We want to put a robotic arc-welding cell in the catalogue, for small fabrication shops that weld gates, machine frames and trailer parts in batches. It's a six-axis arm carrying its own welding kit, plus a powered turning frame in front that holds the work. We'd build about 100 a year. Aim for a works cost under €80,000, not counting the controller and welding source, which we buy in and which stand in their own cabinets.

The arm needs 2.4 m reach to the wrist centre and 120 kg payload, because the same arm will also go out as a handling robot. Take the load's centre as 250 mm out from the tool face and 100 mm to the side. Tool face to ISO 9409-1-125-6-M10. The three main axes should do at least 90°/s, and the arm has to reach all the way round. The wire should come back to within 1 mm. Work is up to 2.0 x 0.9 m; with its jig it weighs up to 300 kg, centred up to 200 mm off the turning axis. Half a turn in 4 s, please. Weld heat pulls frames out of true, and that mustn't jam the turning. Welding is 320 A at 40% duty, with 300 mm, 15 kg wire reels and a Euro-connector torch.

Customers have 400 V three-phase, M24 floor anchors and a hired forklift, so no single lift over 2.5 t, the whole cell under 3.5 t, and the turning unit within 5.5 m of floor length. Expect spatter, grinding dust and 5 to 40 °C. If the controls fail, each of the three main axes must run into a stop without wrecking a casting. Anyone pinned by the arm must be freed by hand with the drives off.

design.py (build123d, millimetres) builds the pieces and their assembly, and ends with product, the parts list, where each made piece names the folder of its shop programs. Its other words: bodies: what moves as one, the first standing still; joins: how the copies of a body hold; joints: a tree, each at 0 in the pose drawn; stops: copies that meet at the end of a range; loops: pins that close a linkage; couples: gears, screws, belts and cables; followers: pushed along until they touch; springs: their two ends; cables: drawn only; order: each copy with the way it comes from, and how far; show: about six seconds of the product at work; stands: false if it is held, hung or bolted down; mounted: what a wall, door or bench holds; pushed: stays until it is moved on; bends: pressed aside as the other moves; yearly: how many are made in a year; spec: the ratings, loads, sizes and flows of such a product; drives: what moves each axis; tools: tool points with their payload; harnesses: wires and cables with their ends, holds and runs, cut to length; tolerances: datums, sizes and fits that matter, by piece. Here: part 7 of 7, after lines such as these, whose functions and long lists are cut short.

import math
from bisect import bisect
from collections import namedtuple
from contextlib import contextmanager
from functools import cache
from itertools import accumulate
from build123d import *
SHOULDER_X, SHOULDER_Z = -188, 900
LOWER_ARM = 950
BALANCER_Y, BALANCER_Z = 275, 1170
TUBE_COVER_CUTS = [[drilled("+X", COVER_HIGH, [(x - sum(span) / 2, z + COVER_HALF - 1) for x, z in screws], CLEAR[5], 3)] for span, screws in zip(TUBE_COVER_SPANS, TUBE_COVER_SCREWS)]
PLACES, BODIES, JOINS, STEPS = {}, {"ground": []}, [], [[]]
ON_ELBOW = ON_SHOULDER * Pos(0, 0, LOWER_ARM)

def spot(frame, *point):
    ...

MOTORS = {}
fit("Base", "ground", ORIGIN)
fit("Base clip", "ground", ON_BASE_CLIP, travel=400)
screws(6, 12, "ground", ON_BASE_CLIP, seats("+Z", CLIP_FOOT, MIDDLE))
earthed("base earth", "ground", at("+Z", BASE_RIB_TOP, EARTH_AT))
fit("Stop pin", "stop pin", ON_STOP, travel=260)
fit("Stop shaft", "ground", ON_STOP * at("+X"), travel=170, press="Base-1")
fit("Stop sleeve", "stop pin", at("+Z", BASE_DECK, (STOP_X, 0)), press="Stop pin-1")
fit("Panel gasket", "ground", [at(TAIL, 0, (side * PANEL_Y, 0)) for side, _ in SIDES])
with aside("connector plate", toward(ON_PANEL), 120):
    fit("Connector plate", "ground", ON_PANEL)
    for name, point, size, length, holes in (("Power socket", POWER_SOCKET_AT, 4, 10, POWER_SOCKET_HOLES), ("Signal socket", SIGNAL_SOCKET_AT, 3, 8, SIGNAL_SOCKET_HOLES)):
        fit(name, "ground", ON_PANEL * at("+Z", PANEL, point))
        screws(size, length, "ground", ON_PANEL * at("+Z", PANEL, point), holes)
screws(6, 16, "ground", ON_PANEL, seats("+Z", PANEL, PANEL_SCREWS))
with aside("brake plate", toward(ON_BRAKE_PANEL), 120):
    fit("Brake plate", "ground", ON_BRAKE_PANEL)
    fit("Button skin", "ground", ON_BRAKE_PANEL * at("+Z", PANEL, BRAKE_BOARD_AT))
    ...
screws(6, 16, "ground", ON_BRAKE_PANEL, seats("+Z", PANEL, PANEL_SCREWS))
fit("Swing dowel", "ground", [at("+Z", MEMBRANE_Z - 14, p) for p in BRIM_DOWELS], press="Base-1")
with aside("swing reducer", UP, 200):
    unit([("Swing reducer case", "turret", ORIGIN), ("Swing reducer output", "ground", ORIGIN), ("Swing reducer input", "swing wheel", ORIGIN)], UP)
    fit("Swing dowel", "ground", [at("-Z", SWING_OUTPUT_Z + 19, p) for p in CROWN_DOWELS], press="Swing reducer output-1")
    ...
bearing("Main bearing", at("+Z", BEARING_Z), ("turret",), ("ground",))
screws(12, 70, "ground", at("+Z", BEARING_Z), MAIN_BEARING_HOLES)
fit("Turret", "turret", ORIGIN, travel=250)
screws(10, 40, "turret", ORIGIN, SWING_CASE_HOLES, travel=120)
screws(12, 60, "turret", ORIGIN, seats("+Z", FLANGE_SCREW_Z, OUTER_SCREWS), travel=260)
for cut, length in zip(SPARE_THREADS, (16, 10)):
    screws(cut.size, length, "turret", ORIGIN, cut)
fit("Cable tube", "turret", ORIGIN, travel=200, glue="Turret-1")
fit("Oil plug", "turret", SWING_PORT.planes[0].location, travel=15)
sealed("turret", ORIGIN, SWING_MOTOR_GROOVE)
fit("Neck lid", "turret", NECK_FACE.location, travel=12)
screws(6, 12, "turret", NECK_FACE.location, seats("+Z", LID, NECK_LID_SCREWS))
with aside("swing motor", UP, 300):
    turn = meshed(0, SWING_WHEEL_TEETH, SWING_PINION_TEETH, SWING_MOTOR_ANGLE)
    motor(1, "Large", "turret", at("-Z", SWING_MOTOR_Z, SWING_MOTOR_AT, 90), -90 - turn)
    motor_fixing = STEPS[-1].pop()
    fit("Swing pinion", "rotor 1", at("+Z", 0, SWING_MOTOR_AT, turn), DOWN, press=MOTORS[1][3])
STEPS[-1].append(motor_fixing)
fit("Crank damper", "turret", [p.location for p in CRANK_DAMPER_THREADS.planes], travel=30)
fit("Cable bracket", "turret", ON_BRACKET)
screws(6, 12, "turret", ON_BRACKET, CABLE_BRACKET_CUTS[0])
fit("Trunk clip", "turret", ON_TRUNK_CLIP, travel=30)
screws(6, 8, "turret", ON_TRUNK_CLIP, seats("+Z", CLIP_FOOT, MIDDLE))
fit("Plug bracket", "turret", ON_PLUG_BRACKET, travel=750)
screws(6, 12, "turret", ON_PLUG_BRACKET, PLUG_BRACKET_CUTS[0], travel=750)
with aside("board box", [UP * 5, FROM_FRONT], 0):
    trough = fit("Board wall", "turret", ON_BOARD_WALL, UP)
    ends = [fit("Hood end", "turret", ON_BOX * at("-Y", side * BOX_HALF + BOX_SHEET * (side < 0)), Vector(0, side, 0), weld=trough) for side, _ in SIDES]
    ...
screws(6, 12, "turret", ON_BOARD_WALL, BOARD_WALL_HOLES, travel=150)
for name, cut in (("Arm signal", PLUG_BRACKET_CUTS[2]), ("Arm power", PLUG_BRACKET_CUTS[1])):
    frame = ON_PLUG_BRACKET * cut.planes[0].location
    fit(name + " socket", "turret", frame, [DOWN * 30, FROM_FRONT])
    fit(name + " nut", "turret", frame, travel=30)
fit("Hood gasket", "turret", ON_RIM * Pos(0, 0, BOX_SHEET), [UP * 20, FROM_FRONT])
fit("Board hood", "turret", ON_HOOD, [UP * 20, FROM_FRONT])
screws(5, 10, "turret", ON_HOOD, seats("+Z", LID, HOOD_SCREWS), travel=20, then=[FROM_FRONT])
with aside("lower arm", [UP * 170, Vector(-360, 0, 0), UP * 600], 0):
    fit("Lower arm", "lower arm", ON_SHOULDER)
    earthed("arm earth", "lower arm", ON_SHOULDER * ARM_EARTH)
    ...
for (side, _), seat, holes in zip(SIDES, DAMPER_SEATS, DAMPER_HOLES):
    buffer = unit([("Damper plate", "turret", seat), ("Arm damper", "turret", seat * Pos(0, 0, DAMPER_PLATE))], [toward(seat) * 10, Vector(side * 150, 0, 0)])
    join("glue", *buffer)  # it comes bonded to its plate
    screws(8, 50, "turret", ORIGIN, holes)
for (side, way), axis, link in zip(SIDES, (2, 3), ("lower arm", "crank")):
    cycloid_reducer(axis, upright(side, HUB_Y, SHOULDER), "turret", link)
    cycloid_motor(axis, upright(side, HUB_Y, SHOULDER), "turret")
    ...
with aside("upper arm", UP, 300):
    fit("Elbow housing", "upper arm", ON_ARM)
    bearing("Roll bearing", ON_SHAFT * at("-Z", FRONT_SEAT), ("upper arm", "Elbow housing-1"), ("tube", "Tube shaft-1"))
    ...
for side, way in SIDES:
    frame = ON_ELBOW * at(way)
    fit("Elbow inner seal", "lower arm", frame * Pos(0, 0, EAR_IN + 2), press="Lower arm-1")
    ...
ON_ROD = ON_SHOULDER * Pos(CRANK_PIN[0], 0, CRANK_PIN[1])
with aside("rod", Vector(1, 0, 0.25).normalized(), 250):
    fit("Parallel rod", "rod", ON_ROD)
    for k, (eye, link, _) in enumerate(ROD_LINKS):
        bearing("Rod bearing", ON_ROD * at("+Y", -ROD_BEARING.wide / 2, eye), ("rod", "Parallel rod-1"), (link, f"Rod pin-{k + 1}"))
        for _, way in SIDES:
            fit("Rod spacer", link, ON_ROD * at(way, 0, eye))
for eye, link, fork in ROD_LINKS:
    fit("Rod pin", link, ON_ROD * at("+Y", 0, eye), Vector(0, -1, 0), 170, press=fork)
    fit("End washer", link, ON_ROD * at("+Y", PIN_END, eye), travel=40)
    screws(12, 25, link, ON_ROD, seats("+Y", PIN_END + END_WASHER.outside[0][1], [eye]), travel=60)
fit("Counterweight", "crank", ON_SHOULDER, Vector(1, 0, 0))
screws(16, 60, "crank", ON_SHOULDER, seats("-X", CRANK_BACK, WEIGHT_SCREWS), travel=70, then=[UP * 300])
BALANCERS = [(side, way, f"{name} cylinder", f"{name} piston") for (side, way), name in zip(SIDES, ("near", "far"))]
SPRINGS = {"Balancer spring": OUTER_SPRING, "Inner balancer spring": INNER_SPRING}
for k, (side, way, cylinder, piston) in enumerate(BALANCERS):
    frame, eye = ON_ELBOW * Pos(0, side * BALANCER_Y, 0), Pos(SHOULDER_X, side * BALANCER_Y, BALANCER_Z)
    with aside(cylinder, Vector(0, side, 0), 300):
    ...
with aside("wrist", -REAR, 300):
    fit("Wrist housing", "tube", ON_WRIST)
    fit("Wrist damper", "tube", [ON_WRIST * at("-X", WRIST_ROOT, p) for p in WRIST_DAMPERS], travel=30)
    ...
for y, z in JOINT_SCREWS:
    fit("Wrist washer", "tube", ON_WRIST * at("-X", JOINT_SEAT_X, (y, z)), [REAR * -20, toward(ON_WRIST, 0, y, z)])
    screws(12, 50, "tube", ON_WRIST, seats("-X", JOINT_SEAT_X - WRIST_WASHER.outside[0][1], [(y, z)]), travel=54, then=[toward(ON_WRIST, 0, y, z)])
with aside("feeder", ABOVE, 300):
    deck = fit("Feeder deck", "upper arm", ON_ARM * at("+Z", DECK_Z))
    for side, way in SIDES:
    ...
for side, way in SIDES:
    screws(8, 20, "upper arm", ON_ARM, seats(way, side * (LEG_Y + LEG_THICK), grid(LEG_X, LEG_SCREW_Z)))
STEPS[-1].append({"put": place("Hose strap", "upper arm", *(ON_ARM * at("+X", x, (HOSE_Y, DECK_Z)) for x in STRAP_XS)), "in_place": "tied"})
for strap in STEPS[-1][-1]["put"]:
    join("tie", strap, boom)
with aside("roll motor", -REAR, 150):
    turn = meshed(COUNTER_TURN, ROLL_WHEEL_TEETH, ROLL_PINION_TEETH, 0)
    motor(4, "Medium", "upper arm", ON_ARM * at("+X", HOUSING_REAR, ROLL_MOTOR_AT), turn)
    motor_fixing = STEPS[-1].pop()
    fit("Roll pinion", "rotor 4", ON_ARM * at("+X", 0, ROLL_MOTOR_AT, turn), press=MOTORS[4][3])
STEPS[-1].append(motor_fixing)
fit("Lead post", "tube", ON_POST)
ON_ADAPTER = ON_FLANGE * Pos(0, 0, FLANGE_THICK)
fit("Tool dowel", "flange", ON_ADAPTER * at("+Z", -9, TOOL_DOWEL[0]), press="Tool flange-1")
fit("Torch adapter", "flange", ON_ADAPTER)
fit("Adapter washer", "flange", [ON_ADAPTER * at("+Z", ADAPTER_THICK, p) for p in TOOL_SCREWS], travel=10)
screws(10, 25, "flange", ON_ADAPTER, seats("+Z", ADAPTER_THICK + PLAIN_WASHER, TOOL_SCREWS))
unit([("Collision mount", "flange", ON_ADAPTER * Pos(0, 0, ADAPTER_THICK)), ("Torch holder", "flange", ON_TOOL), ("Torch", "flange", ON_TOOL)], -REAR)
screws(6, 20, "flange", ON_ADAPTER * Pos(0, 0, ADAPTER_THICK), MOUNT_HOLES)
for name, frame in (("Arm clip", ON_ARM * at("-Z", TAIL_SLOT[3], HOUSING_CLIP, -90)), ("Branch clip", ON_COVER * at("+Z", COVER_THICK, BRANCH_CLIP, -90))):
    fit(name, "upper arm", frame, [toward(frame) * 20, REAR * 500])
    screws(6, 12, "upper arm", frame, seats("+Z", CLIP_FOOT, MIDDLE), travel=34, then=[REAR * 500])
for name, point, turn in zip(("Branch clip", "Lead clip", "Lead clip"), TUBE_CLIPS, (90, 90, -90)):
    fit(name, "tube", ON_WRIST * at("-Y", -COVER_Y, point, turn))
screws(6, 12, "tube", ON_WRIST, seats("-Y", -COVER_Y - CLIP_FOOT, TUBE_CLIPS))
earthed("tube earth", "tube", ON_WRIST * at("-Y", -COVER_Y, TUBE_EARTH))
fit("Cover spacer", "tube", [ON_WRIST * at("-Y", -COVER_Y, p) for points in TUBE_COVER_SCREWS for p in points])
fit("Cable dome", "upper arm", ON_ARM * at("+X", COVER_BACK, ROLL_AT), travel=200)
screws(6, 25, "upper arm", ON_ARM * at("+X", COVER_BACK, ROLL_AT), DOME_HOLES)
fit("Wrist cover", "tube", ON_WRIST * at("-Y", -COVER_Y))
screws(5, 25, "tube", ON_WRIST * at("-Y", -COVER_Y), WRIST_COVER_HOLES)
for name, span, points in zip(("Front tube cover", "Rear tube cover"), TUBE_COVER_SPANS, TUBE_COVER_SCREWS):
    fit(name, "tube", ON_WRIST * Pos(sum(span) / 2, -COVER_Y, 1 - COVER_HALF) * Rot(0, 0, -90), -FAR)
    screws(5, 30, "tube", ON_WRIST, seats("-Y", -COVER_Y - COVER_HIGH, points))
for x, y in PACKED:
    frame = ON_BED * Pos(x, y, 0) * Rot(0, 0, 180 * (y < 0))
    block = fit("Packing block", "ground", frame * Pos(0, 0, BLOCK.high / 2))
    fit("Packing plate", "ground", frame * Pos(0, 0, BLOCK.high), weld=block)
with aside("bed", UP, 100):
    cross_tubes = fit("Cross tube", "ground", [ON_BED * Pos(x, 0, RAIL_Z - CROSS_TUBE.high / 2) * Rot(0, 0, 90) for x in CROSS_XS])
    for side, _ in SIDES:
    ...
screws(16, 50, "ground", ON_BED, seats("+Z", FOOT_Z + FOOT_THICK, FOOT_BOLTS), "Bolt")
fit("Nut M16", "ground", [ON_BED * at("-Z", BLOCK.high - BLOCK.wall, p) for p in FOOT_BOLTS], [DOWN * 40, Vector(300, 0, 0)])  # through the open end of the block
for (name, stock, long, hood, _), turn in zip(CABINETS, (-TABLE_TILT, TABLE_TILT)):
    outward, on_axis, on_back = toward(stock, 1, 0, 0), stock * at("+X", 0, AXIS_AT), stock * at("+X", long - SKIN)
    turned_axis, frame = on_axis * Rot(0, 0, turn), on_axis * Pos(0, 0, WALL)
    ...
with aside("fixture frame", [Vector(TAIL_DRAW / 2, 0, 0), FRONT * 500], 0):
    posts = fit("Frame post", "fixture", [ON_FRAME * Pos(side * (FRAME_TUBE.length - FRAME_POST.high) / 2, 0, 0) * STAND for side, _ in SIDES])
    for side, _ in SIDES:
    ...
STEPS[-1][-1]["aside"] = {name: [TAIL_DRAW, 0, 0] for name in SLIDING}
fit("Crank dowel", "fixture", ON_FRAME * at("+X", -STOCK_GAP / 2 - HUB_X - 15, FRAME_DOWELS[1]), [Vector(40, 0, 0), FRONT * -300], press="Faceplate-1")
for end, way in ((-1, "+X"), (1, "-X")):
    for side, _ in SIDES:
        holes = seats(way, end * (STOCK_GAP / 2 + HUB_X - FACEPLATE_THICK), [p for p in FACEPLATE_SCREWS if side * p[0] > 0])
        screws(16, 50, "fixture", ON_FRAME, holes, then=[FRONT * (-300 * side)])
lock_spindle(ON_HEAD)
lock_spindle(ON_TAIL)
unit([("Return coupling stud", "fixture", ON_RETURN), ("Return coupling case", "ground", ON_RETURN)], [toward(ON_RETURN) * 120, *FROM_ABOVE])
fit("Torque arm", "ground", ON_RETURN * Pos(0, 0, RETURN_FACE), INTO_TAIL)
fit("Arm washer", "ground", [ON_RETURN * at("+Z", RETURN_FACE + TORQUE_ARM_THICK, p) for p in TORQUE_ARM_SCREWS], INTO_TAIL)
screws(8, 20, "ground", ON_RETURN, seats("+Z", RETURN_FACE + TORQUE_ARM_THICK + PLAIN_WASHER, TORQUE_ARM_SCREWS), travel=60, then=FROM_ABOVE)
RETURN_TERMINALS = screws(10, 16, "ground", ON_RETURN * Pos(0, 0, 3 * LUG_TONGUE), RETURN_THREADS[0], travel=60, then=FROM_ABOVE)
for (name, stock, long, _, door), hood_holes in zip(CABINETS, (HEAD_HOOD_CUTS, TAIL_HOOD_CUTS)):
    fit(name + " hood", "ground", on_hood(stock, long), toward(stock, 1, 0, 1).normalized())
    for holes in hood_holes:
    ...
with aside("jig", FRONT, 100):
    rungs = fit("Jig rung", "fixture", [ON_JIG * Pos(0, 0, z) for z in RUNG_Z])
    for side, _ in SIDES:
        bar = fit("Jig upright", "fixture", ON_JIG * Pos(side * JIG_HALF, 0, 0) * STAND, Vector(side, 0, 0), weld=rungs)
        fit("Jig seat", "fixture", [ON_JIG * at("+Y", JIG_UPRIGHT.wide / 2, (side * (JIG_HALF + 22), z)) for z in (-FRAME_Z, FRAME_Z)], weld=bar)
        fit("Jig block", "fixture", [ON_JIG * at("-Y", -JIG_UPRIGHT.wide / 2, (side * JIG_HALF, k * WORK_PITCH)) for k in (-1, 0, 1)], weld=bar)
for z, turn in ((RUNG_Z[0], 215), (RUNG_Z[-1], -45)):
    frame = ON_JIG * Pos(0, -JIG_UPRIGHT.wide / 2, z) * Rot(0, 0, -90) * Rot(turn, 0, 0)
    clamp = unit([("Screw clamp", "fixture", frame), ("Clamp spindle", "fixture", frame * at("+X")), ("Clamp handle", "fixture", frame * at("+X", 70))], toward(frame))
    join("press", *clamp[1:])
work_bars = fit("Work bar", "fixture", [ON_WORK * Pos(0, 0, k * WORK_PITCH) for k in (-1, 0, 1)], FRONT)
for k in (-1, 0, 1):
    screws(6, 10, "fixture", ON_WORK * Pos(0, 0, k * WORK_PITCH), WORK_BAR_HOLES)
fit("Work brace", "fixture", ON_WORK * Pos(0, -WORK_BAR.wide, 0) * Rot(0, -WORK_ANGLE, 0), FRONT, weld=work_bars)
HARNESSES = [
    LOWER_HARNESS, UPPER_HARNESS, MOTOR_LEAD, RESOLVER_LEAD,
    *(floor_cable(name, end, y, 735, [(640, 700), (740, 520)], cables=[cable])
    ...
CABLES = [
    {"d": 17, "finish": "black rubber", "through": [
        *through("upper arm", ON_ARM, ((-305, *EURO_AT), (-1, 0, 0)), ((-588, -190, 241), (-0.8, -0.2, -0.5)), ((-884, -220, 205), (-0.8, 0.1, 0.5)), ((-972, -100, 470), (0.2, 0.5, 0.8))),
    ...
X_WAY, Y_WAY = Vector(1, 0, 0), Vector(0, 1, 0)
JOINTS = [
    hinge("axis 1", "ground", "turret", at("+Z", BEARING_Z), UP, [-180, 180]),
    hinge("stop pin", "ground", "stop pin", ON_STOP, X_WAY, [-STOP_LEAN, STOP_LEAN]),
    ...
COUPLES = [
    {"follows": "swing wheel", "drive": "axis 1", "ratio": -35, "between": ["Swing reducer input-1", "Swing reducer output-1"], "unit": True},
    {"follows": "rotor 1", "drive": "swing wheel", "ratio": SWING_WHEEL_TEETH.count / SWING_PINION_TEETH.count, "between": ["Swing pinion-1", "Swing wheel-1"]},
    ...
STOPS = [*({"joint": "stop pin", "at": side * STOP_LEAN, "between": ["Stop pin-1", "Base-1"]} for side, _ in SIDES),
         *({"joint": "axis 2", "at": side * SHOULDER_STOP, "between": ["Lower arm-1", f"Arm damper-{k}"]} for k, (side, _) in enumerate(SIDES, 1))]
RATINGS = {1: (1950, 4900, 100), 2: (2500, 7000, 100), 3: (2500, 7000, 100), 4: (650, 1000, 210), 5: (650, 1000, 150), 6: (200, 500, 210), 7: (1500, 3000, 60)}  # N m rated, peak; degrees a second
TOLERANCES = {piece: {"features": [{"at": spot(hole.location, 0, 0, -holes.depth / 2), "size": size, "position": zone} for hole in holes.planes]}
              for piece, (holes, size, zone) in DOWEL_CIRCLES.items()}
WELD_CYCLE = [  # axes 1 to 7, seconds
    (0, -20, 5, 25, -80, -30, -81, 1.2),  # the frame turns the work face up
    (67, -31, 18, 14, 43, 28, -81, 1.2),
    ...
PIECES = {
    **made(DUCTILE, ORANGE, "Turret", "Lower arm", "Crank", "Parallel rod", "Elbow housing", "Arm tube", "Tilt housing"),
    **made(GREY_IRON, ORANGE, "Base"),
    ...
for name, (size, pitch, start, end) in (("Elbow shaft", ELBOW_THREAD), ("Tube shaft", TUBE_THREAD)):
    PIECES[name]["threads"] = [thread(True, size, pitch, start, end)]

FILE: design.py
product = {
    "name": "Arc welding cell: six-axis parallel-link robot with frame positioner",
    "yearly": 100,
    "pieces": PIECES,
    "bodies": BODIES,
    "joins": JOINS,
    "joints": JOINTS,
    "couples": COUPLES,
    "loops": [{"between": ["rod", "upper arm"], "at": spot(ON_ROD, 0, 0, LOWER_ARM), "axis": Y_WAY},
              *({"between": [piston, "turret"], "at": [SHOULDER_X, side * BALANCER_Y, BALANCER_Z], "axis": Y_WAY} for side, _, _, piston in BALANCERS)],
    "stops": STOPS,
    "followers": [{"joint": "stop pin", "between": ["Stop pin-1", "Turret-1"], "pushed": True}],
    "bends": [["Stop sleeve-1", "Base-1"]],
    "springs": [{"copy": f"{name}-{k}", "from": [cylinder, spot(ON_ELBOW, 0, side * BALANCER_Y, spring.seat)], "to": [piston, spot(ON_ELBOW, 0, side * BALANCER_Y, spring.top)]}
                for k, (side, _, cylinder, piston) in enumerate(BALANCERS, 1) for name, spring in SPRINGS.items()],
    "drives": [{"joint": f"axis {axis}", "by": MOTORS[axis][2:], "rated": rated, "peak": peak, "speed": speed, "brake": True} for axis, (rated, peak, speed) in RATINGS.items()],
    "tools": [{"on": "Tool flange-1", "at": ON_ADAPTER.position, "payload_kg": 120}],
    "tolerances": TOLERANCES,
    "harnesses": HARNESSES,
    "cables": CABLES,
    "order": STEPS[0],
    "show": [{"move": {f"axis {k}": angle for k, angle in enumerate(angles, 1)}, "seconds": seconds} for *angles, seconds in WELD_CYCLE],
    "stands": False,
    # The cell works behind a fence. Three M24 floor anchors hold the robot, and one holds each of the positioner's four blocks;
    # they aren't drawn
    "mounted": ["Base-1", *(f"Packing block-{k}" for k in (1, 2, 3, 4))],
    # 1,900 kg is the robot; 50 kg of welding kit and 1,150 kg of positioner are estimates
    "spec": {"grams": 3100000, "volts": 400, "mates": [["Tool flange-1", "PCD 125"]]},
}
